**Background**

We make screw and belt axes for machine builders, and we buy in the motors that drive them. We want our own: a 750 W three-phase AC servo motor with a built-in incremental encoder, two leads and no brake. We run our own production lines and can pay for tooling where the volume earns it back.

**Goals**

- 2.39 N m continuous at 3,000 rpm, 7.16 N m for 3 s, and a top speed of 4,500 rpm.
- Run from a 200 V amplifier that gives 3.7 A continuous and 11.1 A peak (rms).
- Torque ripple under 5% of rated torque, peak to peak.
- 10,000 counts a turn, with an index and three commutation signals.
- Carry 392 N radially at the middle of the key, together with 147 N of thrust either way. Bearing life of 10,000 h at 3,000 rpm.
- No more than 3 kg, and no more than 150 mm behind the mounting face, loose leads aside.
- Factory cost of EUR 90 or less.

**Constraints**

- 20,000 a year.
- Flange 80 mm square; pilot 70 h7, 3 mm high; four M6 bolts on a 90 mm circle, fitted from the motor's side.
- Shaft 16 h6, ending 40 mm from the mounting face, with a 5 x 5 x 30 mm key and an M5 thread in its end.
- Only lead outlets and the earth terminal may stand outside the 80 mm square.
- Leads 300 mm ± 30 mm with their M17 connectors: 4 poles for power, 12 for signals.
- Rated load in 40 °C air, on a black aluminium plate of 250 x 250 x 6 mm, within insulation class B (130 °C).
- IP55 in oil mist, except at the shaft opening and unmated connectors.

The designer's answer:

## What the amplifier allows

The rating is 2.39 N m × 314 rad/s = 751 W. The currents set the least torque constant: 2.39 / 3.7 and 7.16 / 11.1 both give 0.65 N m/A. The voltage sets the most. At 4,500 rpm (471 rad/s) the motor generates constant × 471 / √3, which reaches 200 V at 0.735 N m/A. The winding must land between the two, hot and cold.

The side load acts 25 mm ahead of the mounting face. With bearing centres 7 and 99 mm behind it, the front bearing carries 392 × 124 / 92 = 528 N and the rear one 136 N.

## Four choices that set the layout

| Choice | Taken | Alternative | Why it loses |
|---|---|---|---|
| Slots and poles | 12 and 10 | 12 and 8 | 24 cogging steps a turn instead of 60; may need skewed magnets to meet 5% ripple |
| Winding | Ready-wound bobbins on an open star of teeth, yoke ring fitted last | Needle winding through slot openings | Openings for the needle take a large share of an 11.5 mm tooth pitch, and raise the cogging |
| Body | Extrusion between two cast brackets | One cast can | 1.5° of draft over 85 mm takes 2.2 mm a side; the wall at the corner reliefs is only 2.25 mm |
| Encoder | Disc, lamp and detector built into the motor | Complete bought encoder | I put it at about EUR 25, over a quarter of the cost aim |

The body's corners are cut back to 25 mm from its centre lines, so the M6 bolts go in from behind.

## Magnetic circuit

The stator is 72 mm outside, with a 44 mm bore and 154 sheets of 0.35 mm (53.9 mm). The rotor is 43 mm, which leaves a 0.5 mm gap. Ten 4 mm N42SH magnets sit on a steel core under a 0.2 mm glass band. At 4,500 rpm each 17.5 g magnet pulls outward with about 75 N. Over 522 mm² of glue that is 0.14 MPa.

Each coil has 42 turns of 0.65 mm wire, with four coils a phase in star. The constant is estimated at 0.68 N m/A hot, so rated torque takes 2.39 / 0.68 = 3.5 A plus a little for losses. A phase has 1.19 Ω cold and 1.67 Ω at 122 °C, so at 3.6 A the copper loses 3 × 3.6² × 1.67 = 65 W.

The tooth shoes are joined by bridges about 0.6 mm thick, which saturate. They hold the star in one piece and close the bore.

## Keeping the stator tight when hot

The yoke is 72.09 ± 0.045 mm in a 72 JS7 bore, so it is 0.03 to 0.15 mm tight. Aluminium outgrows steel by 11 × 10⁻⁶ × 72 × 81 K = 0.064 mm at 101 °C, so the loosest pairs come free. A 3 mm key and retaining compound therefore take the torque: 7.16 / 0.036 = 199 N at the key. Warming the housing to 140 °C opens it by 0.2 mm, enough for the tightest pair.

## Shaft, bearings and thrust

Three nested wave washers push on the rear 6201 with 3 × 67 = 201 N. Hot, the housing outgrows the shaft by 0.09 mm, which leaves about 175 N. That exceeds 147 N, so the shaft has no end play within its rating. Outward thrust adds to the preload. The front plate then has to hold 348 N on three M3 screws, 116 N each before prying. Prying about its edge makes that 116 × 11 / 3.7 = 345 N, against a proof load of 1,560 N in class 4.8. The plate's own bending is still to be worked out.

The front 6204 sees 528 N radial and 348 N axial, an equivalent load of about 890 N. Its life is (12,700 / 890)³ million turns, about 16,000 h. A 6203 comes to about 8,000 h by the same sum.

The rear outer ring slides, and an O-ring round it resists creep. The rotor core is at least 0.0165 mm tight on its seat. Peak torque needs only 1.8 MPa there at 0.1 friction, and the fit gives over 15 MPa.

## Encoder

A 625-line disc with a detector that interpolates four times gives 2,500 pulses, or 10,000 edges. The brass hub sits on a 1:10 cone, so it centres itself at any angle. It is turned through a hole in the board and then locked. The disc runs 1 mm from the detector. If a push flattens the wave washers, the shaft moves 0.5 mm and half of that gap remains, or 0.3 mm at the tightest. The detector reads from 0.5 mm, so the axis must then be referenced again.

## Leads and sealing

A ring-shaped board joins the 24 coil pins into three phases and the star point. The phase cores are soldered to it and potted into the housing, so a pull does not reach the joints. The earth core goes to a screw on the housing's top face, with slack. The encoder lead's 6.5 mm sheath is clamped to 5.4 mm, and its cores run in a loop to a plug.

The cover's gasket is squeezed from 1.5 to 1.15 mm, with metal sleeves as the stop. Each phase core has its own hole in the power grommet. The housing joints take liquid sealant. Gasket and grommets are FKM because of heat and oil.

## Pieces and processes

| Pieces | Material | Process | What it asks of the shape |
|---|---|---|---|
| Housing | Aluminium 6063-T6 | Extruded, sawn, bored, milled | Screw holes and key groove run full length |
| Front and rear brackets | Aluminium A380 | Die-cast, turned, tapped | Draft; pockets between ribs |
| Front plate, lead clamp | Steel DC01 | Stamped, zinc plated | One sheet thickness, 1.21 mm |
| Laminations | M270-35A | Stamped, bonded | Rounded corners |
| Bobbins | PBT-GF30 V0 | Moulded | Halves open across the winding channel |
| Slot sheets | PET film | Die-cut, folded hot | Straight folds |
| Shaft | Steel C45 | Turned, milled, ground | Run-outs for the wheel |
| Rotor core | Sintered steel | Pressed, sintered, bored | Same section along its length |
| Encoder holder, cover | PBT-GF30, PBT-GF30 V0 | Moulded | Draft |
| Encoder hub | Brass C360 | Turned, slotted | Made from bar |
| Boards | FR4 | Etched | Flat |
| Gasket; grommets | FKM | Die-cut; moulded | Mould opens across the grommets' grooves |

Bearings, magnets, key, encoder disc, lamp, detector, connectors and fasteners are bought.

## Assembly and service

1. Push the wound bobbins onto the star and solder on the board.
2. Shrink the yoke on at 160 °C, then test and varnish.
3. Shrink on the housing, fit the power grommet and pour the resin.
4. Build the rotor with its rear bearing, and press on the front bracket with its bearing and plate.
5. Guide the rotor in, fit the rear bracket and tighten four M4 screws.
6. Fit the encoder. Hold the rotor with direct current, set the hub and lock it.
7. Clamp the encoder lead, fit the cover, then the earth lug, connectors and key.

Four screws release the cover for encoder work. The potted winding cannot be repaired.

## Check against the brief

- **Rated and peak torque within the currents:** to be tested. Peak is estimated at 7.3 N m at 11.1 A, a thin margin; if it falls short, the stack must grow, with fewer turns.
- **4,500 rpm:** to be tested. The motor generates an estimated 197 V cold, so little voltage is left to drive torque at that speed. What remains with field weakening is to be worked out.
- **Ripple under 5%:** to be tested; estimated at 3%, and cogging at 1%.
- **10,000 counts, index and commutation:** met by disc and detector. Their plug is rated for 105 °C beside a housing estimated at 101 °C, so its heat is to be measured; above the limit it needs a hotter-rated type.
- **Shaft loads and 10,000 h:** met on bearing fatigue, about 16,000 h at the front, and on shaft fatigue: 392 × 22 / 359 = 24 MPa at the 15.4 mm undercut, 72 MPa with a notch factor of 3, against about 250 MPa for C45. The front plate's bending is open. Grease life at running temperature is to be worked out, then tested; it may call for a high-temperature grease.
- **3 kg:** met, 2.6 kg.
- **150 mm:** met, 15 + 85 + 7.5 + 25.5 = 133 mm.
- **EUR 90:** not costed; quotes are needed before release. The built-in encoder, ready-wound bobbins, castings and sintered core serve it.
- **20,000 a year:** not shown. Dies and moulds suit it, but line times for 240,000 wound bobbins a year are to be worked out.
- **Flange, pilot, shaft and 80 mm square:** met as drawn, with a 70 × 3 mm pilot, bolts on 90 mm and a 16 × 40 mm shaft end. The pilot's h7 and the keyway's P9 need gauges of their own.
- **Leads:** met, about 300 mm for power and 290 mm for signals.
- **Class B:** to be tested. The winding is estimated at 122 °C on the black plate. A bright plate radiates less and needs a lower continuous torque.
- **IP55:** to be tested. The shaft has no lip seal, so a wet mounting needs a seal on the machine.

design.py (build123d, millimetres) builds the pieces and their assembly, and ends with product, the parts list, where each made piece names the folder of its shop programs. Its other words: bodies: what moves as one, the first standing still; joins: how the copies of a body hold; joints: a tree, each at 0 in the pose drawn; flexible: thin and springy; cables: drawn only; order: each copy with the way it comes from, and how far; show: about six seconds of the product at work; stands: false if it is held, hung or bolted down; mounted: what a wall, door or bench holds; set: formed after fitting; in_place: wound, tied or threaded where it sits; carries: the load of its use; yearly: how many are made in a year; spec: the ratings, loads, sizes and flows of such a product; drives: what moves each axis; tools: tool points with their payload; tolerances: datums, sizes and fits that matter, by piece. Part 1 of 2:

FILE: design.py
"""AC servo motor, 750 W, 200 V class, 80 mm flange, with incremental encoder and no brake.

Pieces that sit on the motor's axis have it as their Z, with Y up. Sizes named Z_... are stations
along it from the mounting face; sizes named H_... are heights behind the encoder's seat.
"""
import math

from build123d import *


# ---- Frame
FRAME = 80
RELIEF, RELIEF_R, EDGE_R = 25, 7, 1.5  # the corner reliefs clear the mounting bolts
NOTCH_U, NOTCH_V, NOTCH_R = 21, 35.5, 4  # screw places beside the reliefs
DRAFT = 1.5
Z_FLANGE, Z_HOUSING_FRONT, Z_HOUSING_REAR = -8, -15, -100
Z_SCREW_SEAT, Z_GASKET, Z_LEDGE, Z_END = -103, -107.5, -117, -133
LEAD_IN = 0.5
M3, M3_CLEAR, M4, M4_CLEAR = 3, 3.4, 4, 4.5
M3_DRILL, M4_DRILL, TAP_RUN_OUT = 2.5, 3.3, 1.5
DOWEL_D, DOWEL_L, DOWEL_HOLE_DEPTH, DOWEL_AT = 3, 6, 4, (14, -37)  # clocks each bracket
DOWEL_PRESS, DOWEL_SLIP, DOWEL_DRILL, DOWEL_RUN_OUT = 2.98, 3.2, 2.9, 0.6  # the spigots centre, so the housing's holes have room

# ---- Front bracket: servo flange 80, pilot 70 h7 x 3, four M6 bolts on PCD 90
FLANGE_R, FLANGE_EDGE, BOLT_PCD, BOLT_HOLE = 7, 0.4, 90, 7
PILOT_D, PILOT_H, RECESS_D, Z_RECESS = 70, 3, 66.5, -3
FRONT_SPIGOT_L, FRONT_HOLE_D = 2.5, 41
FRONT_POCKET_R, Z_FRONT_POCKET, RIB_W, BOSS_W, POCKET_R = (27, 33.8), -6, 3, 6, 1.8
SPIGOT_PLAY, FRONT_EAR_D, WELL_D, Z_FRONT_EAR, CORE_TIP_R = 0.06, 5, 2.9, -6.8, 0.8
BODY_SCREW_L, BODY_TAP_DEPTH = 95, 8.5
PLATE_SCREW_R, PLATE_SCREW_ANGLES, PLATE_SCREW_L, PLATE_TAP_DEPTH = 29.3, (90, 210, 330), 6, 6.5

# ---- Front plate
PLATE_T, PLATE_D, PLATE_HOLE_D = 1.21, 66, 30  # it bears the bearings' preload and an outward thrust together
PLATE_CUP_R, PLATE_STEP_R, PLATE_STEP_H = 23.6, (20.6, 19.2), 1.1

# ---- Housing and rear bracket
STATOR_D, REAR_BORE_D = 72, 71
OUTLET_W, OUTLET_L, OUTLET_R = 12, 10, 3.5  # notch under the power grommet
Z_EARTH, EARTH_U, EARTH_TAP_DEPTH = -90.5, -20, 6
REAR_SPIGOT_L, Z_REAR_HUB, REAR_HOLE_D = 2, -93.5, 21
REAR_POCKET_R, Z_REAR_POCKET, REAR_RIB_ANGLES = (19.5, 32.5), -107, (240, 300)  # wider ribs take the encoder's screws
PLATFORM_D, Z_PLATFORM = 70, -110  # centres the cover and carries the encoder

# ---- Bearings (bore, outside, width, inner ring's outside) and shaft
FRONT_BEARING, Z_FRONT_BEARING = (20, 47, 14, 28.6), -14  # 6204
REAR_BEARING, Z_REAR_BEARING = (12, 32, 10, 18.4), -104  # 6201
BEARING_GRIP, REAR_FLOAT = 0.005, 0.02  # k5 journals in shielded bearings of C3 clearance; the rear outer ring slides
FRONT_K5, REAR_K5 = (0.002, 0.011), (0.001, 0.009)  # each journal's limits over its bearing's bore
CREEP_RING, CREEP_GROOVE, Z_CREEP_RING = (32, 1.5), (34.5, 2), -100.5  # a greased O-ring keeps the sliding ring from creeping round
# The preload is more than the rated thrust of 147 N, hot or cold, so the shaft has no end play.
# A harder push flattens the wave washers after 0.5, half of the code disc's gap.
WAVE_OD, WAVE_ID, WAVE_T, WAVE_RISE, WAVE_WASHERS = 31.4, 24.4, 0.4, 0.5, 3  # nested crest in crest; each is 1.6 high when free, and gives 67 N
WAVE_H = WAVE_WASHERS * WAVE_T + WAVE_RISE
FRONT_SHIM = (46.8, 37, 0.3)  # picked in steps of 0.05 so that the front plate just pinches the outer ring
REAR_SHIM = (31.8, 22, 0.2)  # picked for the wave washers' height; keeps their crests off the aluminium
Z_FRONT_SEAT, Z_REAR_SEAT = Z_FRONT_BEARING - FRONT_SHIM[2], Z_REAR_BEARING - WAVE_H - REAR_SHIM[2]
SHAFT_D, Z_TIP, Z_SHOULDER = 16, 40, 3  # shaft end 16 h6 x 40
KEY_W, KEY_L, KEYWAY_W, KEYWAY_DEPTH, KEY_ANGLE = 5, 30, 4.98, 3, 260  # key DIN 6885 5 x 5 in a P9 keyway
TIP_THREAD, TIP_DRILL, TIP_TAP_DEPTH = 5, 4.2, 8  # M5 pulls a coupling on
COLLAR_D, CORE_BORE, CORE_GRIP, NECK_D = 25, 22, 0.04, 17
TAIL_D, TAIL_TAPER, H_TAIL, TAIL_TAP_DEPTH = 9.6, 0.1, 8, 7  # a ground 1:10 cone centres the encoder's hub
UNDERCUT_W, UNDERCUT_DEPTH = 1.3, 0.3  # for grinding

# ---- Magnetic circuit: 12 slots, 10 poles, 0.5 air gap
# Ready-wound bobbins slip over an open star of teeth; the warmed yoke ring is shrunk on over them.
# 42 turns a coil (layers of 10, 9, 10, 7, 5 and 1), four coils a phase, in star: 0.68 N m/A hot, 1.19 ohm a phase cold.
# It gives 2.39 N m within 3.7 A and 7.16 N m within 11.1 A, and generates 197 V at 4500 rpm cold.
# Cogging is about 1% of the rated torque and the ripple about 3%, peak to peak.
# At rated load, on a black 250 x 250 x 6 plate in air of 40 C, the winding is estimated at 122 C (class B), the housing at 101 C.
SLOTS, POLES, STACK, LAMINATION_T, LAMINATION_R = 12, 10, 54, 0.35, 0.5
LAMINATIONS = int(STACK / LAMINATION_T)
Z_STACK = -80
STATOR_BORE, STATOR_GRIP = 44, 0.09  # shrunk in with retaining compound; a hot housing keeps a quarter of the grip
STATOR_BAND = 0.045  # on the yoke's diameter, either way
YOKE_KEY_W, YOKE_KEY_H, YOKE_KEY_PLAY, YOKE_KEY_ANGLE = 3, 1, 0.4, 210  # clocks the stator and takes its torque, hot or cold
TOOTH_W, SHOE_R, SHOE_W, BRIDGE_R, YOKE_R, TOOTH_R = 5.6, 23, 7.4, 22.6, 32.2, 32.8
TOOTH_GRIP, TOOTH_PLAY, PUNCH_R = 0.02, 0.04, 0.3  # at 160 C the yoke clears each tip by 0.035
ROTOR_D, BAND_T, MAGNET_T, MAGNET_ARC, GLUE_GAP, CORE_RIB_W, CORE_RIB_H = 43, 0.2, 4, 32, 0.02, 1.1, 0.6
MAGNET_R = ROTOR_D / 2 - BAND_T - MAGNET_T
BOBBIN_WALL, BOBBIN_FLANGE, BOBBIN_PLAY, BOBBIN_END, BOBBIN_HALF_L = 0.85, 0.9, 0.1, 1.5, 34
BOBBIN_WIDTHS, BOBBIN_CORNER, BOBBIN_DRAFT, TUCK_ROOM = (11.6, 12.3, 16.1), 2.5, 0.6, 0.3  # inner flange's back and face, outer flange
NOSE_TIP_W, NOSE_LAND = 3.2, 1  # a ramp ahead of each tooth leads the yoke on
TERMINAL_W, TERMINAL_X, TERMINAL_END, WIRE_SLOT_W = 10, 33.6, 32.5, 1.2  # the terminal block is also the yoke's stop
PIN_D, PIN_L, PIN_DEPTH, PIN_GRIP = 0.8, 7, 3, 0.01  # the pin's knurl bites into the bobbin
COIL_BUILD, WIRE_D = (2.1, 4), 0.65
# A folded sheet shuts each side of a coil and is tucked behind both flanges: 3 mm of creepage to the iron, two films between phases.
SHEET_T, SHEET_L, SHEET_BEND_R, SHEET_GAP, SHEET_ENDS = 0.125, 61, 0.15, 0.1, (4.1, 5.3)  # gap to the slot's middle; where the tucks end
PUTTY_D, PUTTY_H, PUTTY_R = 4.2, 1.5, 15
LINK_D, LINK_BORE, BOARD_T = 70, 38.5, 1.6  # connection board
COIL_PAD_R, COIL_PAD_ANGLE, COIL_HOLE = 32.1, 5, 1.2
LEAD_PAD_R, LEAD_PAD_ANGLES, LEAD_HOLE = 21.4, (68, 90, 112), 1.4
Z_LINK = Z_STACK + STACK / 2 - BOBBIN_HALF_L - BOARD_T
POTTING_BORE, Z_POTTING = 39.4, -97.5  # resin behind the board anchors the phase cores in the housing

# ---- Encoder
# Collimated light throws 625 lines (0.146 pitch) on a detector that makes 2500 pulses of them.
# Heat and tolerances keep the gap between 0.8 and 1.3; spigot and pegs keep the detector within 0.15 of its tracks.
HOLDER_D, HOLDER_T, HOLDER_BORE, HOLDER_PLAY = 68, 2, 17.6, 0.2
CRUSH_RIBS, CRUSH_R, CRUSH_GRIP, HOLDER_PEG_R = 6, 0.5, 0.02, 25  # ribs take up the spigot's play, and a peg clocks the holder
HOLDER_SCREW_R, HOLDER_TAP_DEPTH = 30.5, 5.5  # a driver passes the board's rim
POST_R, POST_D, POST_HOLE, POST_SCREW_D, POST_SCREW_L, POST_CLEAR, POST_CORE = 23, 4.8, 1.9, 2.2, 6.5, 2.6, 2.8
PILOT_AT, PILOT_POST_D, PILOT_PEG_D, PILOT_HOLE = (-21, 9), 3.6, 2, 2.1  # two pegs place the board, either side of the detector
TRACK_R, DISC_D, DISC_BORE, DISC_T, DISC_GAP, DISC_PLAY = 14.5, 35, 12, 1, 1, 0.2  # within its play the disc is centred by its tracks, to 0.01
HUB_D, H_HUB, H_WEB, H_DISC, H_HUB_SCREW, H_HUB_END = 16, 1.5, 8.5, 9.2, 10.3, 13.5
HUB_EDGE, HUB_COUNTERBORE, HUB_SLOT, HUB_SCREW_L = 0.3, 6, (2.38, 1.5), 8
LED_D, LED_FLANGE_D, LED_CAN_L, LED_L, H_LED = 4.7, 5.4, 3.8, 5.2, 3  # TO-46 with lens
LED_LEG, LED_PITCH, LED_LEG_R, LED_HOLE = 0.5, 2.54, 20.5, 0.9
LED_CUP_D, LED_LEDGE_D, H_LED_CUP = 8.2, 4.2, 6
DETECTOR = (5, 5, 0.9)  # QFN-32
H_BOARD, BOARD_D, BOARD_BORE, BOARD_FLAT = H_DISC + DISC_T + DISC_GAP + DETECTOR[2], 55, 14, 23
SOCKET, SOCKET_X, PLUG, PLUG_BARB, PLUG_PITCH = (18.25, 4.05, 4.25), 19, (15.4, 5.7, 3), (3, 1.2, 0.35), 1.25  # JST GH, 12 ways
# A steel strap presses the lead's sheath on two walls of the holder; its screws go through into the rear bracket.
CLAMP_SCREW_R, CLAMP_ANGLES, CLAMP_SCREW_L, CLAMP_TAP_DEPTH = 31.4, (72, 108), 20, 6.5
CLAMP_T, CLAMP_W, CLAMP_BEND_R, CLAMP_ROOM, CLAMP_CORNER = 1.21, 7, 1, (7, 5.4), 1
CLAMP_BOSS_D, CLAMP_WALL_T, CLAMP_WALL_PITCH, SHEATH_OVER = 6.2, 1.5, 4, 2.5

# ---- Cover, gasket and grommets
COVER_WALL, COVER_EDGE, COVER_SCREW_L, GASKET_NOTCH_D, EAR_CORE_D = 2, 0.7, 16, 5.6, 4.5  # wall, screws, notches and cores
LIMITER_D, LIMITER_BORE, LIMITER_FLANGE, LIMITER_GRIP = 4.5, 3.3, (7, 0.6), 0.03  # metal sleeves take the screws' force
GASKET_BORE, GASKET_T, GASKET_GAP = PLATFORM_D + 0.2, 1.5, 1.15  # 60 Shore A, squeezed by 0.35 when the sleeves seat
Z_COVER = Z_GASKET - GASKET_GAP
Z_POWER_LEAD, Z_ENCODER_LEAD = -95.5, -126
POWER_LEAD_D, ENCODER_LEAD_D, CORE_D, SIGNAL_D = 8, 6.5, 1.8, 0.9
POWER_PAD, POWER_NECK_D, POWER_NECK_H = (20, 13, 1), 6.5, 4
POWER_LIP, POWER_LIP_DROP = (15, 7.4, 2.5), 5.4
CORE_LAY_R, CORE_LAYS, CORE_HOLE = 1.4, (150, 270, 30), 1.5  # each phase core is sealed in a hole of its own
SLOT_W, GROMMET_LIP, GROMMET_LIP_T, COLLAR_OD, COLLAR_H, Z_GROMMET_END = 9, 1, 0.9, 8.4, 5, -132
POWER_SQUEEZE, SLOT_SQUEEZE, LIP_SQUEEZE, LEAD_SQUEEZE = 0.45, 0.3, 0.25, 0.2  # drawn as moulded

# ---- Leads: M17 x 1 couplers, noses on the table (nose, bearing and slope of the axis, roll)
COUPLER_L, COUPLER_D, NUT_D, NOSE_D, NOSE_L, NOSE_BORE = 51, 21, 20, 17, 11, 14.6
COUPLER_BODY, COUPLER_RING = (17, 38.5), (16, 1.5)
FLUTE_GROUPS, FLUTES, FLUTE_PITCH, FLUTE_R, FLUTE_DEPTH = 4, 4, 11, 1, 0.35
POWER_COUPLER = ((-74.5, -48.3, 6.3), 204, 42, 95)
ENCODER_COUPLER = ((-85, -101, 5.5), 196, 50, 44)
POWER_LOOP = [(-103, -5.5, 149.5), (-116, -17, 155.5), (-127, -31, 152), (-135, -46, 144), (-142, -60, 132), (-144, -70, 117), (-141, -76, 99), (-135, -77, 80), (-126, -73, 62)]
ENCODER_LOOP = [(-132, -2, 95), (-140, -7, 106), (-152, -16, 121), (-162, -29, 133), (-168, -46, 137), (-172, -64, 135), (-171, -83, 126), (-166, -98, 113),
                (-156, -108, 96), (-144, -114, 78), (-131, -113, 61)]
SIGNAL_COLOURS = ("red", "black", "blue", "white", "yellow", "white", "purple", "white", "grey", "green", "orange", "grey")  # 5 V, 0 V, A, B, index, U, V, W, screen
ROOT_SLEEVE = ((0, 7.6), (15, 7.6), (20, 9.8), (49, 9.8))  # height, diameter
ROOT_LEAN, EARTH_SLIT, EARTH_LAY, END_SLEEVE_D, END_SLEEVE_L = 2, (5.5, 13.5), 210, 9.8, 7
EARTH_LOOP = [(-90, 0.7, 84), (-92.7, 5, 85.3), (-95.7, 5.5, 88.2), (-97.5, 1.6, 94)]  # slack, so that the earth core is the last to take a pull
SIGNAL_LOOP = [((28, 11.5, 17), 90), ((20, 19, 18.5), 185), ((8, 13.5, 17.5), 180)]  # place and heading of the cores' service loop
LUG_D, LUG_T, LUG_AXIS_H, LUG_BARREL, LUG_SLEEVE, LUG_START, LUG_END, WASHER_T = 5.6, 0.75, 3.2, 3.3, 4.3, 5, 15, 0.5
SPRING_WASHER = (6.2, 3.6, 0.8)  # DIN 127 B, pressed flat
TIE_W, TIE_T, Z_TIE, TIE_HEAD, TIE_HEAD_ANGLE = 3.6, 1.2, 25.5, (4, 6.4, 6.2), 218


def polar(radius, angle):
    return (radius * math.cos(math.radians(angle)), radius * math.sin(math.radians(angle)))


def turned(point, angle):
    c, s = polar(1, angle)
    return (point[0] * c - point[1] * s, point[0] * s + point[1] * c)


def quartered(point):
    return [turned(point, angle) for angle in range(0, 360, 90)]


# Body screws and cover screws take opposite sides of each relief. The housing's two joint faces take liquid sealant
BODY_SCREWS = quartered((NOTCH_U, NOTCH_V))
COVER_SCREWS = quartered((-NOTCH_U, NOTCH_V))
WELLS = quartered(DOWEL_AT) + quartered((-DOWEL_AT[0], DOWEL_AT[1]))
BOLTS = quartered(polar(BOLT_PCD / 2, 45))
PLATE_SCREWS = [polar(PLATE_SCREW_R, angle) for angle in PLATE_SCREW_ANGLES]
HOLDER_SCREWS = [(-HOLDER_SCREW_R, 0), (HOLDER_SCREW_R, 0)]
POSTS = quartered(polar(POST_R, 45))
TOOTH_ANGLES = [360 / SLOTS * k for k in range(SLOTS)]
SLOT_ANGLE = 180 / SLOTS  # from a tooth to the middle of its slot
PINS = [polar(COIL_PAD_R, side * COIL_PAD_ANGLE) for side in (-1, 1)]  # a coil's start and finish
PILOTS = [(PILOT_AT[0], side * PILOT_AT[1]) for side in (-1, 1)]
CLAMP_SCREWS = [polar(CLAMP_SCREW_R, angle) for angle in CLAMP_ANGLES]
CLAMP_X, CLAMP_Y = CLAMP_SCREWS[0]
H_LEAD = Z_PLATFORM - Z_ENCODER_LEAD
H_CLAMP = H_LEAD - CLAMP_ROOM[1] / 2
LED_HOLES = [(-LED_LEG_R, side * LED_PITCH / 2) for side in (-1, 1)]


# ---- Sketches and features that several pieces share
UP = (Align.CENTER, Align.CENTER, Align.MIN)


def level(z):
    return Plane.XY.offset(z)


def half_section(points):
    """A closed (radius, z) outline to revolve about Z."""
    with BuildSketch(Plane.XZ) as section:
        with BuildLine():
            Polyline(*points, close=True)
        make_face()
    return section.sketch


def rounded_outline(corners):
    """A face from (x, y, radius) corners."""
    with BuildSketch() as outline:
        with BuildLine():
            Polyline(*[corner[:2] for corner in corners], close=True)
        make_face()
        for radius in sorted({corner[2] for corner in corners} - {0}):
            spots = [corner[:2] for corner in corners if corner[2] == radius]
            fillet([v for v in outline.vertices() if any(math.dist((v.X, v.Y), spot) < 1e-4 for spot in spots)], radius)
    return outline.sketch


def scallop(centre, radius):
    """A cut round the centre that opens toward the nearest corner."""
    with BuildSketch() as cut:
        with Locations([tuple(c + math.copysign(FRAME / 4 - radius, c) for c in centre)]):
            RectangleRounded(FRAME / 2, FRAME / 2, radius)
    return cut.sketch


def frame_outline(notches=(), wall=0):
    """The square with its corner reliefs, scalloped at the given screw places; wall sets it inward."""
    with BuildSketch() as outline:
        Rectangle(FRAME - 2 * wall, FRAME - 2 * wall)
        for centre in quartered((RELIEF + RELIEF_R, RELIEF + RELIEF_R)):
            add(scallop(centre, RELIEF_R + wall), mode=Mode.SUBTRACT)
        for centre in notches:
            add(scallop(centre, NOTCH_R + wall), mode=Mode.SUBTRACT)
        edges = outline.edges()
        sharp = []
        for vertex in outline.vertices():
            a, b = [e.tangent_at(end) for e in edges for end in (0, 1) if (e.position_at(end) - Vector(vertex)).length < 1e-4]
            if abs(a.dot(b)) < 0.99:
                sharp.append(vertex)
        fillet(sharp, EDGE_R)
    return outline.sketch


def flange_outline():
    with BuildSketch() as outline:
        RectangleRounded(FRAME, FRAME, FLANGE_R)
    return outline.sketch


def pocket_outline(radii, wide_ribs, ribs):
    """A ring of pockets between ribs at the given angles; the wide ones take screws."""
    with BuildSketch() as pockets:
        Circle(radii[1])
        Circle(radii[0], mode=Mode.SUBTRACT)
        for width, angles in ((BOSS_W, wide_ribs), (RIB_W, ribs)):
            for angle in angles:
                Rectangle(FRAME, width, rotation=angle, align=(Align.MIN, Align.CENTER), mode=Mode.SUBTRACT)
        fillet(pockets.vertices(), POCKET_R)
    return pockets.sketch


def drafted(outline, start, end, angle=DRAFT):
    """The outline drawn from one station to another, narrowing as it goes."""
    with BuildPart(mode=Mode.PRIVATE) as prism:
        for face in outline.faces():
            extrude(level(start) * face, amount=abs(end - start), dir=(0, 0, math.copysign(1, end - start)), taper=angle)
    return prism.part


def ring(outside, bore, length):
    with BuildPart() as part:
        with BuildSketch():
            Circle(outside / 2)
            Circle(bore / 2, mode=Mode.SUBTRACT)
        extrude(amount=length)
    return part.part


def o_ring(bore, cord):
    with BuildPart() as seal:
        Torus((bore + cord) / 2, cord / 2)
    return seal.part


def blind_hole(diameter, depth, drill, run_out=TAP_RUN_OUT):
    """A tapped, reamed or only drilled hole down from the origin, with the drill's run-out and point."""
    step = [(diameter / 2, -depth), (drill / 2, -depth)] if diameter > drill else []
    with BuildPart(mode=Mode.PRIVATE) as hole:
        revolve(half_section([(0, 0), (diameter / 2, 0), *step, (drill / 2, -depth - run_out), (0, -depth - run_out - 0.3 * drill)]), Axis.Z)
    return hole.part


def peg(radius, length):
    """A moulded peg up from the origin, with a lead-in."""
    with BuildPart(mode=Mode.PRIVATE) as part:
        revolve(half_section([(0, 0), (radius, 0), (radius, length - LEAD_IN), (radius - LEAD_IN / 2, length), (0, length)]), Axis.Z)
    return part.part


def dowel_hole(diameter, drill=DOWEL_DRILL):
    return blind_hole(diameter, DOWEL_HOLE_DEPTH, drill, DOWEL_RUN_OUT)


def at(points, z, flip=False):
    return [Location((x, y, z), (180 * flip, 0, 0)) for x, y in points]


# ---- Frame
def cored(outline, start, end, angle):
    """Die steel that reaches into a casting: drafted, with a round tip."""
    with BuildPart(mode=Mode.PRIVATE) as cores:
        add(drafted(outline, start, end, angle))
        fillet(cores.edges().filter_by_position(Axis.Z, end - 0.01, end + 0.01), CORE_TIP_R)
    return cores.part


def front_pockets():
    """Pockets between the ribs, and wells that core out the ears."""
    with BuildSketch() as wells:
        with Locations(*COVER_SCREWS):
            Circle(FRONT_EAR_D / 2)
        with Locations(*WELLS):
            Circle(WELL_D / 2)
    back = Z_HOUSING_FRONT - FRONT_SPIGOT_L
    return [cored(pocket_outline(FRONT_POCKET_R, PLATE_SCREW_ANGLES, [angle + 180 for angle in PLATE_SCREW_ANGLES]), back, Z_FRONT_POCKET, 2 * DRAFT),
            cored(wells.sketch, Z_HOUSING_FRONT - 1, Z_FRONT_EAR, DRAFT)]


def flange(stock=0):
    """The square flange with its front edge broken; stock lies on the mounting face."""
    with BuildPart(mode=Mode.PRIVATE) as plate:
        add(drafted(flange_outline(), Z_FLANGE, stock))
        chamfer(plate.faces().sort_by(Axis.Z)[-1].edges(), FLANGE_EDGE + stock)
    return plate.part


def make_front_bracket():
    pilot, recess, seat, spigot = PILOT_D / 2, RECESS_D / 2, FRONT_BEARING[1] / 2, (STATOR_D - SPIGOT_PLAY) / 2
    back = Z_HOUSING_FRONT - FRONT_SPIGOT_L
    with BuildPart() as bracket:
        add(flange())
        add(drafted(frame_outline(), Z_FLANGE, Z_HOUSING_FRONT))
        revolve(half_section([(0, PILOT_H), (pilot - LEAD_IN, PILOT_H), (pilot, PILOT_H - LEAD_IN), (pilot, Z_RECESS), (spigot, Z_RECESS),
                              (spigot, back + LEAD_IN), (spigot - LEAD_IN, back), (0, back)]), Axis.Z)
        revolve(half_section([(0, PILOT_H), (recess, PILOT_H), (recess, Z_RECESS), (seat + LEAD_IN, Z_RECESS), (seat, Z_RECESS - LEAD_IN),
                              (seat, Z_FRONT_SEAT), (FRONT_HOLE_D / 2, Z_FRONT_SEAT), (FRONT_HOLE_D / 2, back), (0, back)]), Axis.Z, mode=Mode.SUBTRACT)
        add(front_pockets(), mode=Mode.SUBTRACT)
        with Locations(*BOLTS):
            CounterSinkHole(BOLT_HOLE / 2, BOLT_HOLE / 2 + FLANGE_EDGE, -Z_FLANGE, 90)
        add([place * blind_hole(M3, PLATE_TAP_DEPTH, M3_DRILL) for place in at(PLATE_SCREWS, Z_RECESS)], mode=Mode.SUBTRACT)
        add([place * blind_hole(M4, BODY_TAP_DEPTH, M4_DRILL) for place in at(BODY_SCREWS, Z_HOUSING_FRONT, flip=True)], mode=Mode.SUBTRACT)
        add([place * dowel_hole(DOWEL_PRESS) for place in at([DOWEL_AT], Z_HOUSING_FRONT, flip=True)], mode=Mode.SUBTRACT)
    return bracket.part


def plate_face(lift):
    """The front plate's section from rim to hole: its inner face (lift 0) or its outer one (lift PLATE_T)."""
    slope = math.atan2(PLATE_STEP_H, PLATE_STEP_R[0] - PLATE_STEP_R[1])
    shift = lift * math.tan(slope / 2)
    return [(PLATE_D / 2, Z_RECESS + lift, 0), (PLATE_CUP_R + lift, Z_RECESS + lift, 2 - lift), (PLATE_CUP_R + lift, lift, 0.9 + lift),
            (PLATE_STEP_R[0] + shift, lift, 2.5 - lift), (PLATE_STEP_R[1] + shift, PLATE_STEP_H + lift, 1.5 + lift), (PLATE_HOLE_D / 2, PLATE_STEP_H + lift, 0)]


def make_front_plate():
    """Its first step clamps the front bearing's outer ring; the second clears the shield."""
    with BuildPart() as plate:
        revolve(Plane.XZ * rounded_outline(plate_face(0) + plate_face(PLATE_T)[::-1]), Axis.Z)
        with BuildSketch(level(Z_RECESS)):
            with Locations(*PLATE_SCREWS):
                Circle(M3_CLEAR / 2)
        extrude(amount=PLATE_T, mode=Mode.SUBTRACT)
    return plate.part


def yoke_key(play=0):
    """The yoke's key or, with play, the groove that is extruded for it."""
    with BuildSketch() as key:
        with PolarLocations(STATOR_D / 2, 1, YOKE_KEY_ANGLE):
            RectangleRounded(2 * (YOKE_KEY_H + play), YOKE_KEY_W + play, LAMINATION_R + play / 2)
    return key.sketch


def make_housing():
    bore, rear = STATOR_D / 2, REAR_BORE_D / 2
    with BuildPart() as housing:
        with BuildSketch(level(Z_HOUSING_REAR)):
            add(frame_outline())
            add(yoke_key(YOKE_KEY_PLAY), mode=Mode.SUBTRACT)
            with Locations(*BODY_SCREWS):
                Circle(M4_CLEAR / 2, mode=Mode.SUBTRACT)
        extrude(amount=Z_HOUSING_FRONT - Z_HOUSING_REAR)
        revolve(half_section([(0, Z_HOUSING_FRONT), (bore + LEAD_IN, Z_HOUSING_FRONT), (bore, Z_HOUSING_FRONT - LEAD_IN), (bore, Z_STACK), (rear, Z_STACK),
                              (rear, Z_HOUSING_REAR + LEAD_IN), (rear + LEAD_IN, Z_HOUSING_REAR), (0, Z_HOUSING_REAR)]), Axis.Z, mode=Mode.SUBTRACT)
        with BuildSketch(Plane.XZ):
            with Locations((0, Z_HOUSING_REAR)):
                RectangleRounded(OUTLET_W, 2 * OUTLET_L, OUTLET_R)
        extrude(amount=-FRAME / 2, mode=Mode.SUBTRACT)
        add(Location((EARTH_U, FRAME / 2, Z_EARTH), (-90, 0, 0)) * blind_hole(M3, EARTH_TAP_DEPTH, M3_DRILL), mode=Mode.SUBTRACT)
        add([place * dowel_hole(DOWEL_SLIP, DOWEL_SLIP) for place in at([DOWEL_AT], Z_HOUSING_FRONT) + at([DOWEL_AT], Z_HOUSING_REAR, flip=True)], mode=Mode.SUBTRACT)
    return housing.part


def rear_pockets():
    return cored(pocket_outline(REAR_POCKET_R, (0, 180, *CLAMP_ANGLES), REAR_RIB_ANGLES), Z_HOUSING_REAR + REAR_SPIGOT_L, Z_REAR_POCKET, 2 * DRAFT)


def make_rear_bracket():
    spigot, seat, platform, hub = (REAR_BORE_D - SPIGOT_PLAY) / 2, (REAR_BEARING[1] + REAR_FLOAT) / 2, PLATFORM_D / 2, REAR_POCKET_R[0]
    front = Z_HOUSING_REAR + REAR_SPIGOT_L
    with BuildPart() as bracket:
        add(drafted(frame_outline(), Z_HOUSING_REAR, Z_SCREW_SEAT))
        add(drafted(frame_outline(BODY_SCREWS), Z_HOUSING_REAR, Z_GASKET))
        revolve(half_section([(0, Z_REAR_HUB), (hub - 2 * LEAD_IN, Z_REAR_HUB), (hub - LEAD_IN, front), (spigot - LEAD_IN, front), (spigot, front - LEAD_IN),
                              (spigot, Z_SCREW_SEAT), (platform, Z_SCREW_SEAT), (platform, Z_PLATFORM + LEAD_IN), (platform - LEAD_IN, Z_PLATFORM), (0, Z_PLATFORM)]), Axis.Z)
        revolve(half_section([(0, Z_REAR_HUB), (seat + LEAD_IN, Z_REAR_HUB), (seat, Z_REAR_HUB - LEAD_IN), (seat, Z_REAR_SEAT), (REAR_HOLE_D / 2, Z_REAR_SEAT),
                              (REAR_HOLE_D / 2, Z_PLATFORM), (0, Z_PLATFORM)]), Axis.Z, mode=Mode.SUBTRACT)
        with Locations((0, 0, Z_CREEP_RING)):
            Cylinder(CREEP_GROOVE[0] / 2, CREEP_GROOVE[1], mode=Mode.SUBTRACT)
        add(rear_pockets(), mode=Mode.SUBTRACT)
        with BuildSketch(level(Z_HOUSING_REAR)):
            with Locations(*BODY_SCREWS):
                Circle(M4_CLEAR / 2)
            with Locations(*COVER_SCREWS):
                Circle(M3 / 2)
        extrude(amount=Z_GASKET - Z_HOUSING_REAR, mode=Mode.SUBTRACT)
        add([place * blind_hole(M3, HOLDER_TAP_DEPTH, M3_DRILL) for place in at(HOLDER_SCREWS, Z_PLATFORM, flip=True)], mode=Mode.SUBTRACT)
        add([place * blind_hole(M3, CLAMP_TAP_DEPTH, M3_DRILL) for place in at(CLAMP_SCREWS, Z_PLATFORM, flip=True)], mode=Mode.SUBTRACT)
        add([place * dowel_hole(DOWEL_SLIP, DOWEL_SLIP) for place in at([(-HOLDER_PEG_R, 0)], Z_PLATFORM, flip=True)], mode=Mode.SUBTRACT)
        add([place * dowel_hole(DOWEL_PRESS) for place in at([DOWEL_AT], Z_HOUSING_REAR)], mode=Mode.SUBTRACT)
    return bracket.part


def cable_slot(grow=0):
    """The cover's slot for the encoder grommet, about the lead's axis; it opens along Y, with draft."""
    radius, length = SLOT_W / 2 + grow, Z_COVER - Z_ENCODER_LEAD
    mouth = radius + length * math.tan(math.radians(1))
    with BuildSketch() as slot:
        Circle(radius)
        Polygon((-radius, 0), (radius, 0), (mouth, length), (-mouth, length), align=None)
    return slot.sketch


def cover_skin():
    with BuildPart(mode=Mode.PRIVATE) as skin:
        add(drafted(frame_outline(BODY_SCREWS + COVER_SCREWS), Z_COVER, Z_END))
        fillet(skin.faces().sort_by(Axis.Z)[0].edges(), COVER_EDGE)
        add(drafted(frame_outline(), Z_COVER, Z_LEDGE))
    return skin.part


def cover_room():
    """The inside, the sleeves' seats, the cores of the four blind ears and the grommet's slot."""
    with BuildPart(mode=Mode.PRIVATE) as room:
        add(drafted(frame_outline(BODY_SCREWS + COVER_SCREWS, wall=COVER_WALL), Z_COVER, Z_END + COVER_WALL))
        fillet(room.faces().sort_by(Axis.Z)[0].edges(), COVER_WALL / 4)
        with Locations(*at(COVER_SCREWS, Z_COVER, flip=True)):
            Cylinder((LIMITER_D - LIMITER_GRIP) / 2, Z_COVER - Z_LEDGE, align=UP)
        with Locations(*at(BODY_SCREWS, Z_COVER, flip=True)):
            Cone(EAR_CORE_D / 2, EAR_CORE_D / 2 - 0.15, Z_COVER - Z_LEDGE - COVER_WALL, align=UP)
        with BuildPart():
            extrude(Plane((0, FRAME / 4, Z_ENCODER_LEAD), (1, 0, 0), (0, -1, 0)) * cable_slot(), amount=FRAME / 2, dir=(0, 1, 0))
            add(drafted(flange_outline(), Z_COVER, Z_END), mode=Mode.INTERSECT)
    return room.part


def make_encoder_cover():
    with BuildPart() as cover:
        add(cover_skin())
        add(cover_room(), mode=Mode.SUBTRACT)
    return cover.part


def make_cover_sleeve():
    """Its flange lies on the cover's ledge, Z = 0; its end seats on the bracket and sets the gasket's squeeze."""
    bore, body, rim, end = LIMITER_BORE / 2, LIMITER_D / 2, LIMITER_FLANGE[0] / 2, Z_LEDGE - Z_GASKET
    with BuildPart() as sleeve:
        revolve(half_section([(bore, end), (body - 0.2, end), (body, end + LEAD_IN), (body, 0), (rim, 0), (rim, LIMITER_FLANGE[1]), (bore, LIMITER_FLANGE[1])]), Axis.Z)
    return sleeve.part


def gasket_outline():
    with BuildSketch() as outline:
        add(frame_outline())
        add([scallop(place, GASKET_NOTCH_D / 2) for place in COVER_SCREWS], mode=Mode.SUBTRACT)
        Circle(GASKET_BORE / 2, mode=Mode.SUBTRACT)
    return outline.sketch


def make_cover_gasket():
    with BuildPart() as gasket:
        extrude(gasket_outline(), amount=GASKET_T)
    return gasket.part


def make_encoder_grommet():
    """Z = 0 is the cover's outer face; the groove slides into the cover's slot."""
    inner_end = Z_END + COVER_WALL - Z_ENCODER_LEAD + 0.2
    with BuildPart() as grommet:
        with BuildSketch():
            with Locations((0, Z_GROMMET_END - Z_ENCODER_LEAD)):
                RectangleRounded(SLOT_W + 2 * (GROMMET_LIP + SLOT_SQUEEZE), Z_COVER - Z_GROMMET_END, LEAD_IN, align=(Align.CENTER, Align.MIN))
        extrude(amount=GROMMET_LIP_T)
        extrude(cable_slot(SLOT_SQUEEZE), amount=COVER_WALL, dir=(0, 0, -1))
        with BuildSketch(level(LIP_SQUEEZE - COVER_WALL)):
            add(cable_slot(GROMMET_LIP))
            with Locations((0, inner_end)):
                Rectangle(2 * SLOT_W, SLOT_W, align=(Align.CENTER, Align.MAX), mode=Mode.SUBTRACT)
        extrude(amount=-GROMMET_LIP_T - 2 * LIP_SQUEEZE)
        Cylinder(COLLAR_OD / 2, COLLAR_H, align=UP)
        Hole(ENCODER_LEAD_D / 2 - LEAD_SQUEEZE)
    return grommet.part


def make_power_grommet():
    """Z = 0 is the housing's top face and Y runs forward from its rear end."""
    lead = Z_POWER_LEAD - Z_HOUSING_REAR
    with BuildPart() as grommet:
        with BuildSketch():
            RectangleRounded(*POWER_PAD[:2], 1, align=(Align.CENTER, Align.MIN))
        extrude(amount=POWER_PAD[2])
        with BuildSketch():
            RectangleRounded(OUTLET_W + 2 * POWER_SQUEEZE, 2 * (OUTLET_L + POWER_SQUEEZE), OUTLET_R + POWER_SQUEEZE)
            split(bisect_by=Plane.XZ.offset(POWER_SQUEEZE), keep=Keep.BOTTOM)
        extrude(amount=REAR_BORE_D / 2 - FRAME / 2)
        with BuildSketch():  # only this part passes the rear bracket's spigot
            with Locations((0, REAR_SPIGOT_L + 0.1)):
                RectangleRounded(OUTLET_W - 1, OUTLET_L - REAR_SPIGOT_L - 1, 2, align=(Align.CENTER, Align.MIN))
        extrude(amount=-POWER_LIP_DROP)
        with BuildSketch(level(-POWER_LIP_DROP)):
            with Locations((0, REAR_SPIGOT_L + 0.1)):
                RectangleRounded(*POWER_LIP[:2], 1, align=(Align.CENTER, Align.MIN))
        extrude(amount=-POWER_LIP[2])
        with Locations((0, lead)):
            Cylinder(POWER_NECK_D / 2, POWER_NECK_H, align=UP)
            with Locations(*[polar(CORE_LAY_R, lay) for lay in CORE_LAYS]):
                Hole(CORE_HOLE / 2)
    return grommet.part


# ---- Rotor
def tail_d(height):
    return TAIL_D - TAIL_TAPER * height


def shaft_steps():
    """Each length of the shaft from the tip to the tail's cone: diameter, front station, rear station."""
    stations = [Z_TIP, Z_SHOULDER, Z_FRONT_BEARING, Z_STACK + STACK, Z_STACK, Z_REAR_BEARING + REAR_BEARING[2], Z_PLATFORM]
    sizes = [SHAFT_D, FRONT_BEARING[0] + BEARING_GRIP, COLLAR_D, CORE_BORE + CORE_GRIP, NECK_D, REAR_BEARING[0] + BEARING_GRIP]
    return list(zip(sizes, stations, stations[1:]))


def shaft_undercuts():
    """Wheel run-outs at the shoulders of the ground seats: seat diameter, rear station."""
    end, front, _, core, _, rear = shaft_steps()
    return [(d, z) for d, _, z in (end, front)] + [(d, z - UNDERCUT_W) for d, z, *_ in (core, rear, (tail_d(UNDERCUT_W), Z_PLATFORM))]


def make_shaft():
    """The keyway faces +Y. Both ends are tapped behind their centres."""
    outline, tail = [(0, Z_TIP)], Z_PLATFORM - H_TAIL
    for d, front, rear in shaft_steps():
        if front >= Z_FRONT_BEARING:
            outline += [(d / 2 - LEAD_IN, front), (d / 2, front - LEAD_IN)]
        else:
            outline += [(d / 2, front)]
        outline += [(d / 2, rear)] if rear >= Z_FRONT_BEARING else [(d / 2, rear + LEAD_IN), (d / 2 - LEAD_IN, rear)]
    outline += [(TAIL_D / 2, Z_PLATFORM), (tail_d(H_TAIL - LEAD_IN) / 2, tail + LEAD_IN), (tail_d(H_TAIL - LEAD_IN) / 2 - LEAD_IN, tail), (0, tail)]
    with BuildPart() as shaft:
        revolve(half_section(outline), Axis.Z)
        for d, z in shaft_undercuts():
            root = d / 2 - UNDERCUT_DEPTH
            revolve(half_section([(root, z), (d, z), (d, z + UNDERCUT_W), (root, z + UNDERCUT_W)]), Axis.Z, mode=Mode.SUBTRACT)
        with BuildSketch(Plane.XZ.offset(-SHAFT_D / 2)):
            with Locations((0, Z_TIP)):
                SlotOverall(2 * KEY_L, KEYWAY_W, rotation=90)
        extrude(amount=KEYWAY_DEPTH, mode=Mode.SUBTRACT)
        for end, thread, drill, depth in ((Pos(0, 0, Z_TIP), TIP_THREAD, TIP_DRILL, TIP_TAP_DEPTH), (Location((0, 0, tail), (180, 0, 0)), M3, M3_DRILL, TAIL_TAP_DEPTH)):
            add(end * blind_hole(thread, depth, drill, 2 * TAP_RUN_OUT), mode=Mode.SUBTRACT)
            with Locations(end):
                CounterSinkHole(drill / 2, thread / 2 + LEAD_IN, drill, 60)
    return shaft.part


def core_outline():
    """Low ribs space the magnets and carry their torque."""
    with BuildSketch() as outline:
        Circle(MAGNET_R - GLUE_GAP)
        with PolarLocations(MAGNET_R, POLES, 180 / POLES):
            RectangleRounded(2 * CORE_RIB_H, CORE_RIB_W, PUNCH_R)
    return outline.sketch


def make_rotor_core():
    bore = CORE_BORE / 2
    with BuildPart() as core:
        extrude(core_outline(), amount=STACK)
        revolve(half_section([(0, 0), (bore, 0), (bore, STACK - LEAD_IN), (bore + LEAD_IN, STACK), (0, STACK)]), Axis.Z, mode=Mode.SUBTRACT)
    return core.part


def make_magnet():
    with BuildPart() as magnet:
        section = half_section([(MAGNET_R, 0), (MAGNET_R + MAGNET_T, 0), (MAGNET_R + MAGNET_T, STACK), (MAGNET_R, STACK)])
        revolve(Rot(0, 0, -MAGNET_ARC / 2) * section, Axis.Z, MAGNET_ARC)
    return magnet.part


def make_magnet_band():
    return ring(ROTOR_D, ROTOR_D - 2 * BAND_T, STACK)


def make_balance_putty():
    with BuildPart() as dab:
        Cylinder(PUTTY_D / 2, PUTTY_H, align=UP)
        fillet(dab.edges().sort_by(Axis.Z)[-1], PUTTY_H - 0.2)
    return dab.part


def make_key():
    """Z = 0 is the shaft's tip; it lies along -Z on the keyway's floor, Y = 0."""
    with BuildPart() as key:
        with BuildSketch(Plane.XZ):
            SlotOverall(2 * KEY_L, KEY_W, rotation=90)
            split(bisect_by=Plane.XZ, keep=Keep.TOP)
        extrude(amount=-KEY_W)
        chamfer(key.faces().sort_by(Axis.Y)[-1].edges(), 0.3)
    return key.part


def ball_row(size, play=0):
    """The section of a bearing's balls."""
    bore, outside, width, _ = size
    with BuildSketch(Plane.XZ) as row:
        with Locations(((outside + bore) / 4, width / 2)):
            Circle(0.15 * (outside - bore) + play)
    return row.sketch


def inner_ring(size):
    bore, _, width, land = size
    with BuildPart() as part:
        add(ring(land, bore, width))
        chamfer(part.edges().filter_by(GeomType.CIRCLE).group_by(SortBy.RADIUS)[0], LEAD_IN)
        revolve(ball_row(size, 0.02), Axis.Z, mode=Mode.SUBTRACT)
    return part.part


def outer_ring(size):
    bore, outside, width, land = size
    rim, lip, corner = outside / 2 - (outside - bore) / 9, land / 2 + 0.1, bore / 20
    side = [(rim, 0.8, 0), (lip, 0.8, 0), (lip, 0.3, 0), (rim, 0.3, 0), (rim, 0, 0), (outside / 2, 0, corner)]
    with BuildPart() as part:
        revolve(Plane.XZ * rounded_outline(side + [(r, width - z, radius) for r, z, radius in side[::-1]]), Axis.Z)
        revolve(ball_row(size), Axis.Z)
    return part.part


def make_front_inner_ring():
    return inner_ring(FRONT_BEARING)


def make_front_outer_ring():
    return outer_ring(FRONT_BEARING)


def make_rear_inner_ring():
    return inner_ring(REAR_BEARING)


def make_rear_outer_ring():
    return outer_ring(REAR_BEARING)


def make_front_shim():
    return ring(*FRONT_SHIM)


def make_rear_shim():
    return ring(*REAR_SHIM)


def make_creep_ring():
    return o_ring(*CREEP_RING)


def make_wave_washer():
    wave = WAVE_RISE / 2
    rims = [Edge.make_spline([(*polar(d / 2, a), wave + polar(wave, 3 * a)[0]) for a in range(0, 360, 10)], periodic=True) for d in (WAVE_ID, WAVE_OD)]
    with BuildPart() as washer:
        extrude(Face.make_surface_from_curves(*rims), amount=WAVE_T, dir=(0, 0, 1))
    return washer.part


# ---- Stator
def around_stator(corners):
    return [(*turned((x, y), angle), radius) for angle in TOOTH_ANGLES for x, y, radius in corners]


def tooth_corners():
    """Thin bridges, which saturate, tie the tooth shoes into one star."""
    tip = TOOTH_R + TOOTH_GRIP
    flank = [(SHOE_R, SHOE_W / 2, LAMINATION_R), (SHOE_R, TOOTH_W / 2, PUNCH_R), (tip, TOOTH_W / 2, PUNCH_R)]
    return around_stator([(x, -y, r) for x, y, r in flank] + flank[::-1] + [(*polar(BRIDGE_R, SLOT_ANGLE), LAMINATION_R)])


def yoke_corners():
    """A flat behind each bobbin, with a notch for the tooth's tip."""
    flank = [(YOKE_R, TOOTH_W / 2 + TOOTH_PLAY, PUNCH_R - 0.05), (TOOTH_R, TOOTH_W / 2 + TOOTH_PLAY, PUNCH_R - 0.05)]
    return around_stator([(x, -y, r) for x, y, r in flank] + flank[::-1] + [(*polar(YOKE_R / polar(1, SLOT_ANGLE)[0], SLOT_ANGLE), 1)])


def make_tooth_lamination():
    with BuildPart() as lamination:
        with BuildSketch():
            add(rounded_outline(tooth_corners()))
            Circle(STATOR_BORE / 2, mode=Mode.SUBTRACT)
        extrude(amount=LAMINATION_T)
    return lamination.part


def yoke_outline():
    with BuildSketch() as outline:
        Circle((STATOR_D + STATOR_GRIP) / 2)
        add(yoke_key())
        fillet(outline.vertices().sort_by_distance((*polar(STATOR_D / 2 - YOKE_KEY_W, YOKE_KEY_ANGLE), 0))[:2], PUNCH_R)
    return outline.sketch


def make_yoke_lamination():
    with BuildPart() as lamination:
        with BuildSketch():
            add(yoke_outline())
            add(rounded_outline(yoke_corners()), mode=Mode.SUBTRACT)
        extrude(amount=LAMINATION_T)
    return lamination.part


BOBBIN_IN, BOBBIN_BACK, BOBBIN_OUT = SHOE_R, YOKE_R - TUCK_ROOM, YOKE_R - BOBBIN_PLAY
COIL_IN, COIL_OUT = BOBBIN_IN + BOBBIN_FLANGE, BOBBIN_BACK - BOBBIN_FLANGE
WINDOW = (TOOTH_W + 2 * BOBBIN_PLAY, STACK + 2 * BOBBIN_PLAY)
BARREL = (WINDOW[0] + 2 * BOBBIN_WALL, WINDOW[1] + 2 * BOBBIN_END, BOBBIN_END)


def bobbin_window():
    with BuildPart(mode=Mode.PRIVATE) as window:
        with BuildSketch(Plane.YZ.offset(BOBBIN_OUT)):
            Rectangle(*WINDOW)
        extrude(amount=BOBBIN_IN - BOBBIN_OUT, taper=-BOBBIN_DRAFT)
    return window.part


def wire_slot():
    """It takes the coil's start down to the barrel, clear of the layers."""
    with BuildPart(mode=Mode.PRIVATE) as slot:
        with Locations((COIL_OUT, 0, -BARREL[1] / 2)):
            Box(TERMINAL_X - COIL_OUT, WIRE_SLOT_W, TERMINAL_END - BARREL[1] / 2, align=(Align.MIN, Align.CENTER, Align.MAX))
    return slot.part


def terminal_room():
    """The gap in the outer flange where the wire is wrapped, and the pins' holes."""
    with BuildPart(mode=Mode.PRIVATE) as room:
        with Locations((COIL_OUT, 0, -TERMINAL_END)):
            Box(TERMINAL_W, TERMINAL_W, FRAME / 2, align=(Align.MIN, Align.CENTER, Align.MAX))
        with Locations(*at(PINS, -TERMINAL_END)):
            Cylinder((PIN_D - PIN_GRIP) / 2, PIN_DEPTH, align=UP)
    return room.part


def make_bobbin():
    """X runs out along the tooth from the motor's axis; Z = 0 is the middle of the stack."""
    back, face, outer = (width / 2 for width in BOBBIN_WIDTHS)
    lean, end = 2 * outer * math.tan(math.radians(BOBBIN_DRAFT)), WINDOW[1] / 2
    with BuildPart() as bobbin:
        for x, near, far in ((BOBBIN_IN, back, face), (COIL_OUT, outer, outer)):
            for offset, half in ((0, near), (BOBBIN_FLANGE, far)):
                with BuildSketch(Plane.YZ.offset(x + offset)) as cheek:
                    Rectangle(2 * half, 2 * BOBBIN_HALF_L)
                    chamfer(cheek.vertices().group_by(Axis.Y)[-1], BOBBIN_CORNER)
            loft(ruled=True)
        with Locations((COIL_OUT, 0, -end)):
            Box(TERMINAL_X - COIL_OUT, TERMINAL_W, TERMINAL_END - end, align=(Align.MIN, Align.CENTER, Align.MAX))
        for z, top, width in ((end, TOOTH_R, TOOTH_W), (end + NOSE_LAND, TOOTH_R, TOOTH_W), (BOBBIN_HALF_L, BOBBIN_BACK, NOSE_TIP_W)):
            with BuildSketch(level(z)):
                with Locations((COIL_OUT, 0)):
                    Rectangle(top - COIL_OUT, width, align=(Align.MIN, Align.CENTER))
        loft(ruled=True)
        with BuildSketch():  # draft on the winding's side of both flanges
            Polygon((COIL_IN, 0), (COIL_IN - lean, -2 * outer), (COIL_OUT + lean, -2 * outer), (COIL_OUT, 0),
                    (COIL_OUT + lean, 2 * outer), (COIL_IN - lean, 2 * outer), align=None)
        extrude(amount=STACK, both=True, mode=Mode.SUBTRACT)
        with BuildSketch(Plane.YZ.offset(BOBBIN_IN)):  # it stands proud behind the outer flange and keeps the yoke off the tucks
            RectangleRounded(*BARREL)
        extrude(amount=BOBBIN_OUT - BOBBIN_IN)
        add([bobbin_window(), wire_slot(), terminal_room()], mode=Mode.SUBTRACT)
    return bobbin.part


def make_terminal_pin():
    """Z = 0 is its inner end; its point finds the board's hole. Its knurl is left off"""
    with BuildPart() as pin:
        Cylinder(PIN_D / 2, PIN_L, align=UP)
        chamfer(pin.edges().filter_by(GeomType.CIRCLE), PIN_D / 3)
    return pin.part

def make_coil():
    """Its start and finish are wrapped round the pins and soldered."""
    (pin_x, pin_y), floor, wrap = PINS[1], -BARREL[1] / 2 - WIRE_D / 2, -(TERMINAL_END + BOBBIN_HALF_L) / 2
    top, within, slot, bend = -BARREL[1] / 2 - COIL_BUILD[0], COIL_OUT - 2 * WIRE_D, COIL_OUT + 2 * WIRE_D, 0.6 * WIRE_D
    start = [(within, 0, floor), (slot, 0, floor), (slot, 0, wrap), (slot, PIN_D - pin_y, wrap)]
    finish = [(within, pin_y, top), (within, pin_y, wrap), (pin_x - PIN_D, pin_y, wrap)]
    with BuildPart() as coil:
        for x, build in zip((COIL_IN, COIL_OUT), COIL_BUILD):
            with BuildSketch(Plane.YZ.offset(x)):
                RectangleRounded(BARREL[0] + 2 * build, BARREL[1] + 2 * build, BARREL[2] + build)
        loft(ruled=True)
        for points in (start, finish):
            with BuildLine(mode=Mode.PRIVATE) as wire:
                FilletPolyline(*points, radius=bend)
            with BuildSketch(Plane(points[0], z_dir=Vector(points[1]) - Vector(points[0]))):
                Circle(0.49 * WIRE_D)
            sweep(path=wire.wire())
        with BuildSketch(Plane.YZ):
            RectangleRounded(*BARREL)
        extrude(amount=YOKE_R, mode=Mode.SUBTRACT)
        with Locations(*at(PINS, wrap)):
            Cylinder(PIN_D / 2 + WIRE_D, 2 * WIRE_D)
            Cylinder(PIN_D / 2, 2 * WIRE_D, mode=Mode.SUBTRACT)
    return coil.part


def slot_side(x, gap):
    """The point at x that lies so far from the middle plane of the slot."""
    cos, sin = polar(1, SLOT_ANGLE)
    return (x, (x * sin - gap) / cos)


def slot_sheet_section():
    faces = []
    for lift in (0, SHEET_T):
        near, far, gap, radius = BOBBIN_IN - lift, BOBBIN_BACK + lift, SHEET_GAP + SHEET_T - lift, SHEET_BEND_R + lift
        faces.append([(near, SHEET_ENDS[0], 0), (*slot_side(near, gap), radius), (*slot_side(far, gap), radius), (far, SHEET_ENDS[1], 0)])
    return rounded_outline(faces[0] + faces[1][::-1])


def make_slot_sheet():
    """Placed as the bobbin is. It is laid flat on the wound coil; its tucks are folded hot round the flanges and stuck."""
    with BuildPart() as sheet:
        extrude(slot_sheet_section(), amount=SHEET_L / 2, both=True)
    return sheet.part


def terminals():
    """The 24 pins, round the stator."""
    return [turned(pin, angle) for angle in TOOTH_ANGLES for pin in PINS]


def make_connection_board():
    with BuildPart() as board:
        with BuildSketch():
            Circle(LINK_D / 2)
            Circle(LINK_BORE / 2, mode=Mode.SUBTRACT)
            with Locations(*terminals()):
                Circle(COIL_HOLE / 2, mode=Mode.SUBTRACT)
            with Locations(*[polar(LEAD_PAD_R, angle) for angle in LEAD_PAD_ANGLES]):
                Circle(LEAD_HOLE / 2, mode=Mode.SUBTRACT)
        extrude(amount=BOARD_T)
    return board.part


def core_way(angle, lay):
    """A phase core from its pad round to the underside of the grommet; lay is its place in the bundle."""
    u, v = polar(CORE_LAY_R, lay)
    pad, lip = Vector(*polar(LEAD_PAD_R, angle), Z_LINK), Vector(-u, FRAME / 2 - POWER_LIP_DROP - POWER_LIP[2], Z_POWER_LEAD + v)
    radius, under = pad.Z - lip.Z, Vector(pad.X, pad.Y, lip.Z)
    knee = lip - Vector(0, ((lip - under).length - radius) / 2, 0)
    bent = under + (knee - under).normalized() * radius
    with BuildLine(mode=Mode.PRIVATE) as way:
        TangentArc(pad, bent, tangent=(0, 0, -1))
        Bezier(bent, knee, lip)
    return way.wire()


def make_potting():
    """Poured on the connection board round a plug. It sets round pins, cores and grommet, and bears on the housing's bore."""
    with BuildPart() as potting:
        with Locations((0, 0, Z_POTTING)):
            add(ring(REAR_BORE_D - 2 * GLUE_GAP, POTTING_BORE, Z_LINK - Z_POTTING))
        with Locations(*at(terminals(), Z_LINK, flip=True)):
            Cylinder(PIN_D / 2, TERMINAL_END - PIN_DEPTH + PIN_L - BOBBIN_HALF_L - BOARD_T, align=UP, mode=Mode.SUBTRACT)
        add(MOTOR.inverse() * POWER_OUTLET * make_power_grommet(), mode=Mode.SUBTRACT)
        with Locations(Location((0, FRAME / 2, Z_POWER_LEAD), (90, 0, 0))):  # the cores fill the grommet's holes
            Cylinder(CORE_LAY_R + CORE_D / 2, POWER_LIP_DROP + POWER_LIP[2], align=UP, mode=Mode.SUBTRACT)
        for angle, lay in zip(LEAD_PAD_ANGLES, CORE_LAYS):
            with BuildSketch(level(Z_LINK)):
                with Locations(polar(LEAD_PAD_R, angle)):
                    Circle(CORE_D / 2)
            sweep(path=core_way(angle, lay), mode=Mode.SUBTRACT)
    return potting.part


# ---- Encoder: Z points to the rear from the bracket's platform
def post_cores():
    """The posts are hollow from below, up to where their screws end; the clamp's bosses are hollow right through."""
    with BuildPart(mode=Mode.PRIVATE) as cores:
        with Locations(*at(POSTS, 0)):
            Cone(POST_CORE / 2, POST_CORE / 2 - 0.2, H_BOARD - POST_SCREW_L, align=UP)
        with Locations(*at(CLAMP_SCREWS, 0)):
            Cone(M3_CLEAR / 2 + 0.15, M3_CLEAR / 2, H_CLAMP, align=UP)
    return cores.part


def make_encoder_holder():
    """It carries lamp and board, and is the bed of the lead's clamp."""
    spigot, lean = (REAR_HOLE_D - HOLDER_PLAY) / 2, math.tan(math.radians(1))
    with BuildPart() as holder:
        revolve(half_section([(HOLDER_BORE / 2, -HOLDER_T), (spigot - 0.3, -HOLDER_T), (spigot, 0.3 - HOLDER_T), (spigot, 0), (HOLDER_D / 2, 0),
                              (HOLDER_D / 2 - 0.1, HOLDER_T), (HOLDER_BORE / 2 + 0.1, HOLDER_T)]), Axis.Z)
        for places, diameter in ((POSTS, POST_D), (PILOTS, PILOT_POST_D)):
            with Locations(*at(places, HOLDER_T)):
                Cone(diameter / 2 + (H_BOARD - HOLDER_T) * lean, diameter / 2, H_BOARD - HOLDER_T, align=UP)
        fillet(holder.edges().filter_by_position(Axis.Z, HOLDER_T, HOLDER_T).filter_by(GeomType.CIRCLE).filter_by(lambda edge: edge.radius < POST_D), HOLDER_T / 4)
        ribs = [polar(REAR_HOLE_D / 2 + CRUSH_GRIP - CRUSH_R, 360 * k / CRUSH_RIBS) for k in range(CRUSH_RIBS)]
        for places, radius, length in ((at(ribs, 0, flip=True), CRUSH_R, HOLDER_T - 0.4), (at([(HOLDER_PEG_R, 0)], 0, flip=True), DOWEL_D / 2, HOLDER_T),
                                       (at(PILOTS, H_BOARD), PILOT_PEG_D / 2, BOARD_T + LEAD_IN)):
            with Locations(*places):
                add(peg(radius, length))
        with Locations(*at(POSTS, H_BOARD, flip=True)):
            Cone(POST_HOLE / 2, POST_HOLE / 2 - 0.07, POST_SCREW_L, align=UP, mode=Mode.SUBTRACT)
        with Locations(*at(CLAMP_SCREWS, 0)):
            Cone(CLAMP_BOSS_D / 2 + H_CLAMP * lean, CLAMP_BOSS_D / 2, H_CLAMP, align=UP)
        with BuildSketch(level(H_CLAMP)):
            with Locations((0, CLAMP_Y - CLAMP_WALL_PITCH / 2), (0, CLAMP_Y + CLAMP_WALL_PITCH / 2)):
                Rectangle(2 * CLAMP_X, CLAMP_WALL_T)
        extrude(amount=-H_CLAMP, taper=-1)
        add(post_cores(), mode=Mode.SUBTRACT)
        for bore, top in ((LED_FLANGE_D + 0.06, H_LED_CUP), (LED_LEDGE_D, H_LED)):  # the lamp's cup and ledge, open to the outside for its legs
            with BuildSketch(level(HOLDER_T)):
                with Locations((-TRACK_R, 0)):
                    Circle(LED_CUP_D / 2)
                    Circle(bore / 2, mode=Mode.SUBTRACT)
                    Rectangle(LED_CUP_D, LED_PITCH + LED_LEG + 0.2, align=(Align.MAX, Align.CENTER), mode=Mode.SUBTRACT)
            extrude(amount=top - HOLDER_T, taper=1)
        with Locations(*HOLDER_SCREWS):
            Cylinder(M3_CLEAR / 2, HOLDER_T, align=UP, mode=Mode.SUBTRACT)
    return holder.part


def make_lead_clamp():
    """Z = 0 is the underside of its ears; the lead runs along Y."""
    width, height = CLAMP_ROOM
    faces = []
    for lift in (0, CLAMP_T):
        half = [(CLAMP_X + CLAMP_W / 2, lift, 0), (width / 2 + lift, lift, CLAMP_BEND_R + CLAMP_T - lift), (width / 2 + lift, height + lift, CLAMP_BEND_R + lift)]
        faces.append(half + [(-x, z, radius) for x, z, radius in half[::-1]])
    with BuildPart() as clamp:
        extrude(Plane.XZ * rounded_outline(faces[0] + faces[1][::-1]), amount=CLAMP_W / 2, both=True)
        chamfer(clamp.edges().filter_by(Axis.Z).filter_by(lambda edge: abs(edge.center().X) > CLAMP_X), CLAMP_CORNER)
        with Locations((-CLAMP_X, 0), (CLAMP_X, 0)):
            Cylinder(M3_CLEAR / 2, CLAMP_T, align=UP, mode=Mode.SUBTRACT)
    return clamp.part


def make_encoder_hub():
    """It stops on the shaft's cone at any angle. A hollow key in its slot turns it until its screw is tightened."""
    mouth, body, nose = tail_d(H_HUB + HUB_EDGE) / 2, HUB_D / 2, (DISC_BORE - DISC_PLAY) / 2
    with BuildPart() as hub:
        revolve(half_section([(mouth + HUB_EDGE, H_HUB), (body, H_HUB), (body, H_DISC), (nose, H_DISC), (nose, H_HUB_END - HUB_EDGE), (nose - HUB_EDGE, H_HUB_END),
                              (HUB_COUNTERBORE / 2, H_HUB_END), (HUB_COUNTERBORE / 2, H_HUB_SCREW), (M3_CLEAR / 2, H_HUB_SCREW), (M3_CLEAR / 2, H_WEB),
                              (tail_d(H_WEB) / 2, H_WEB), (mouth, H_HUB + HUB_EDGE)]), Axis.Z)
        with Locations((0, 0, H_HUB_END)):
            Box(HUB_D, *HUB_SLOT, align=(Align.CENTER, Align.CENTER, Align.MAX), mode=Mode.SUBTRACT)
    return hub.part


def make_encoder_disc():
    return ring(DISC_D, DISC_BORE, DISC_T)
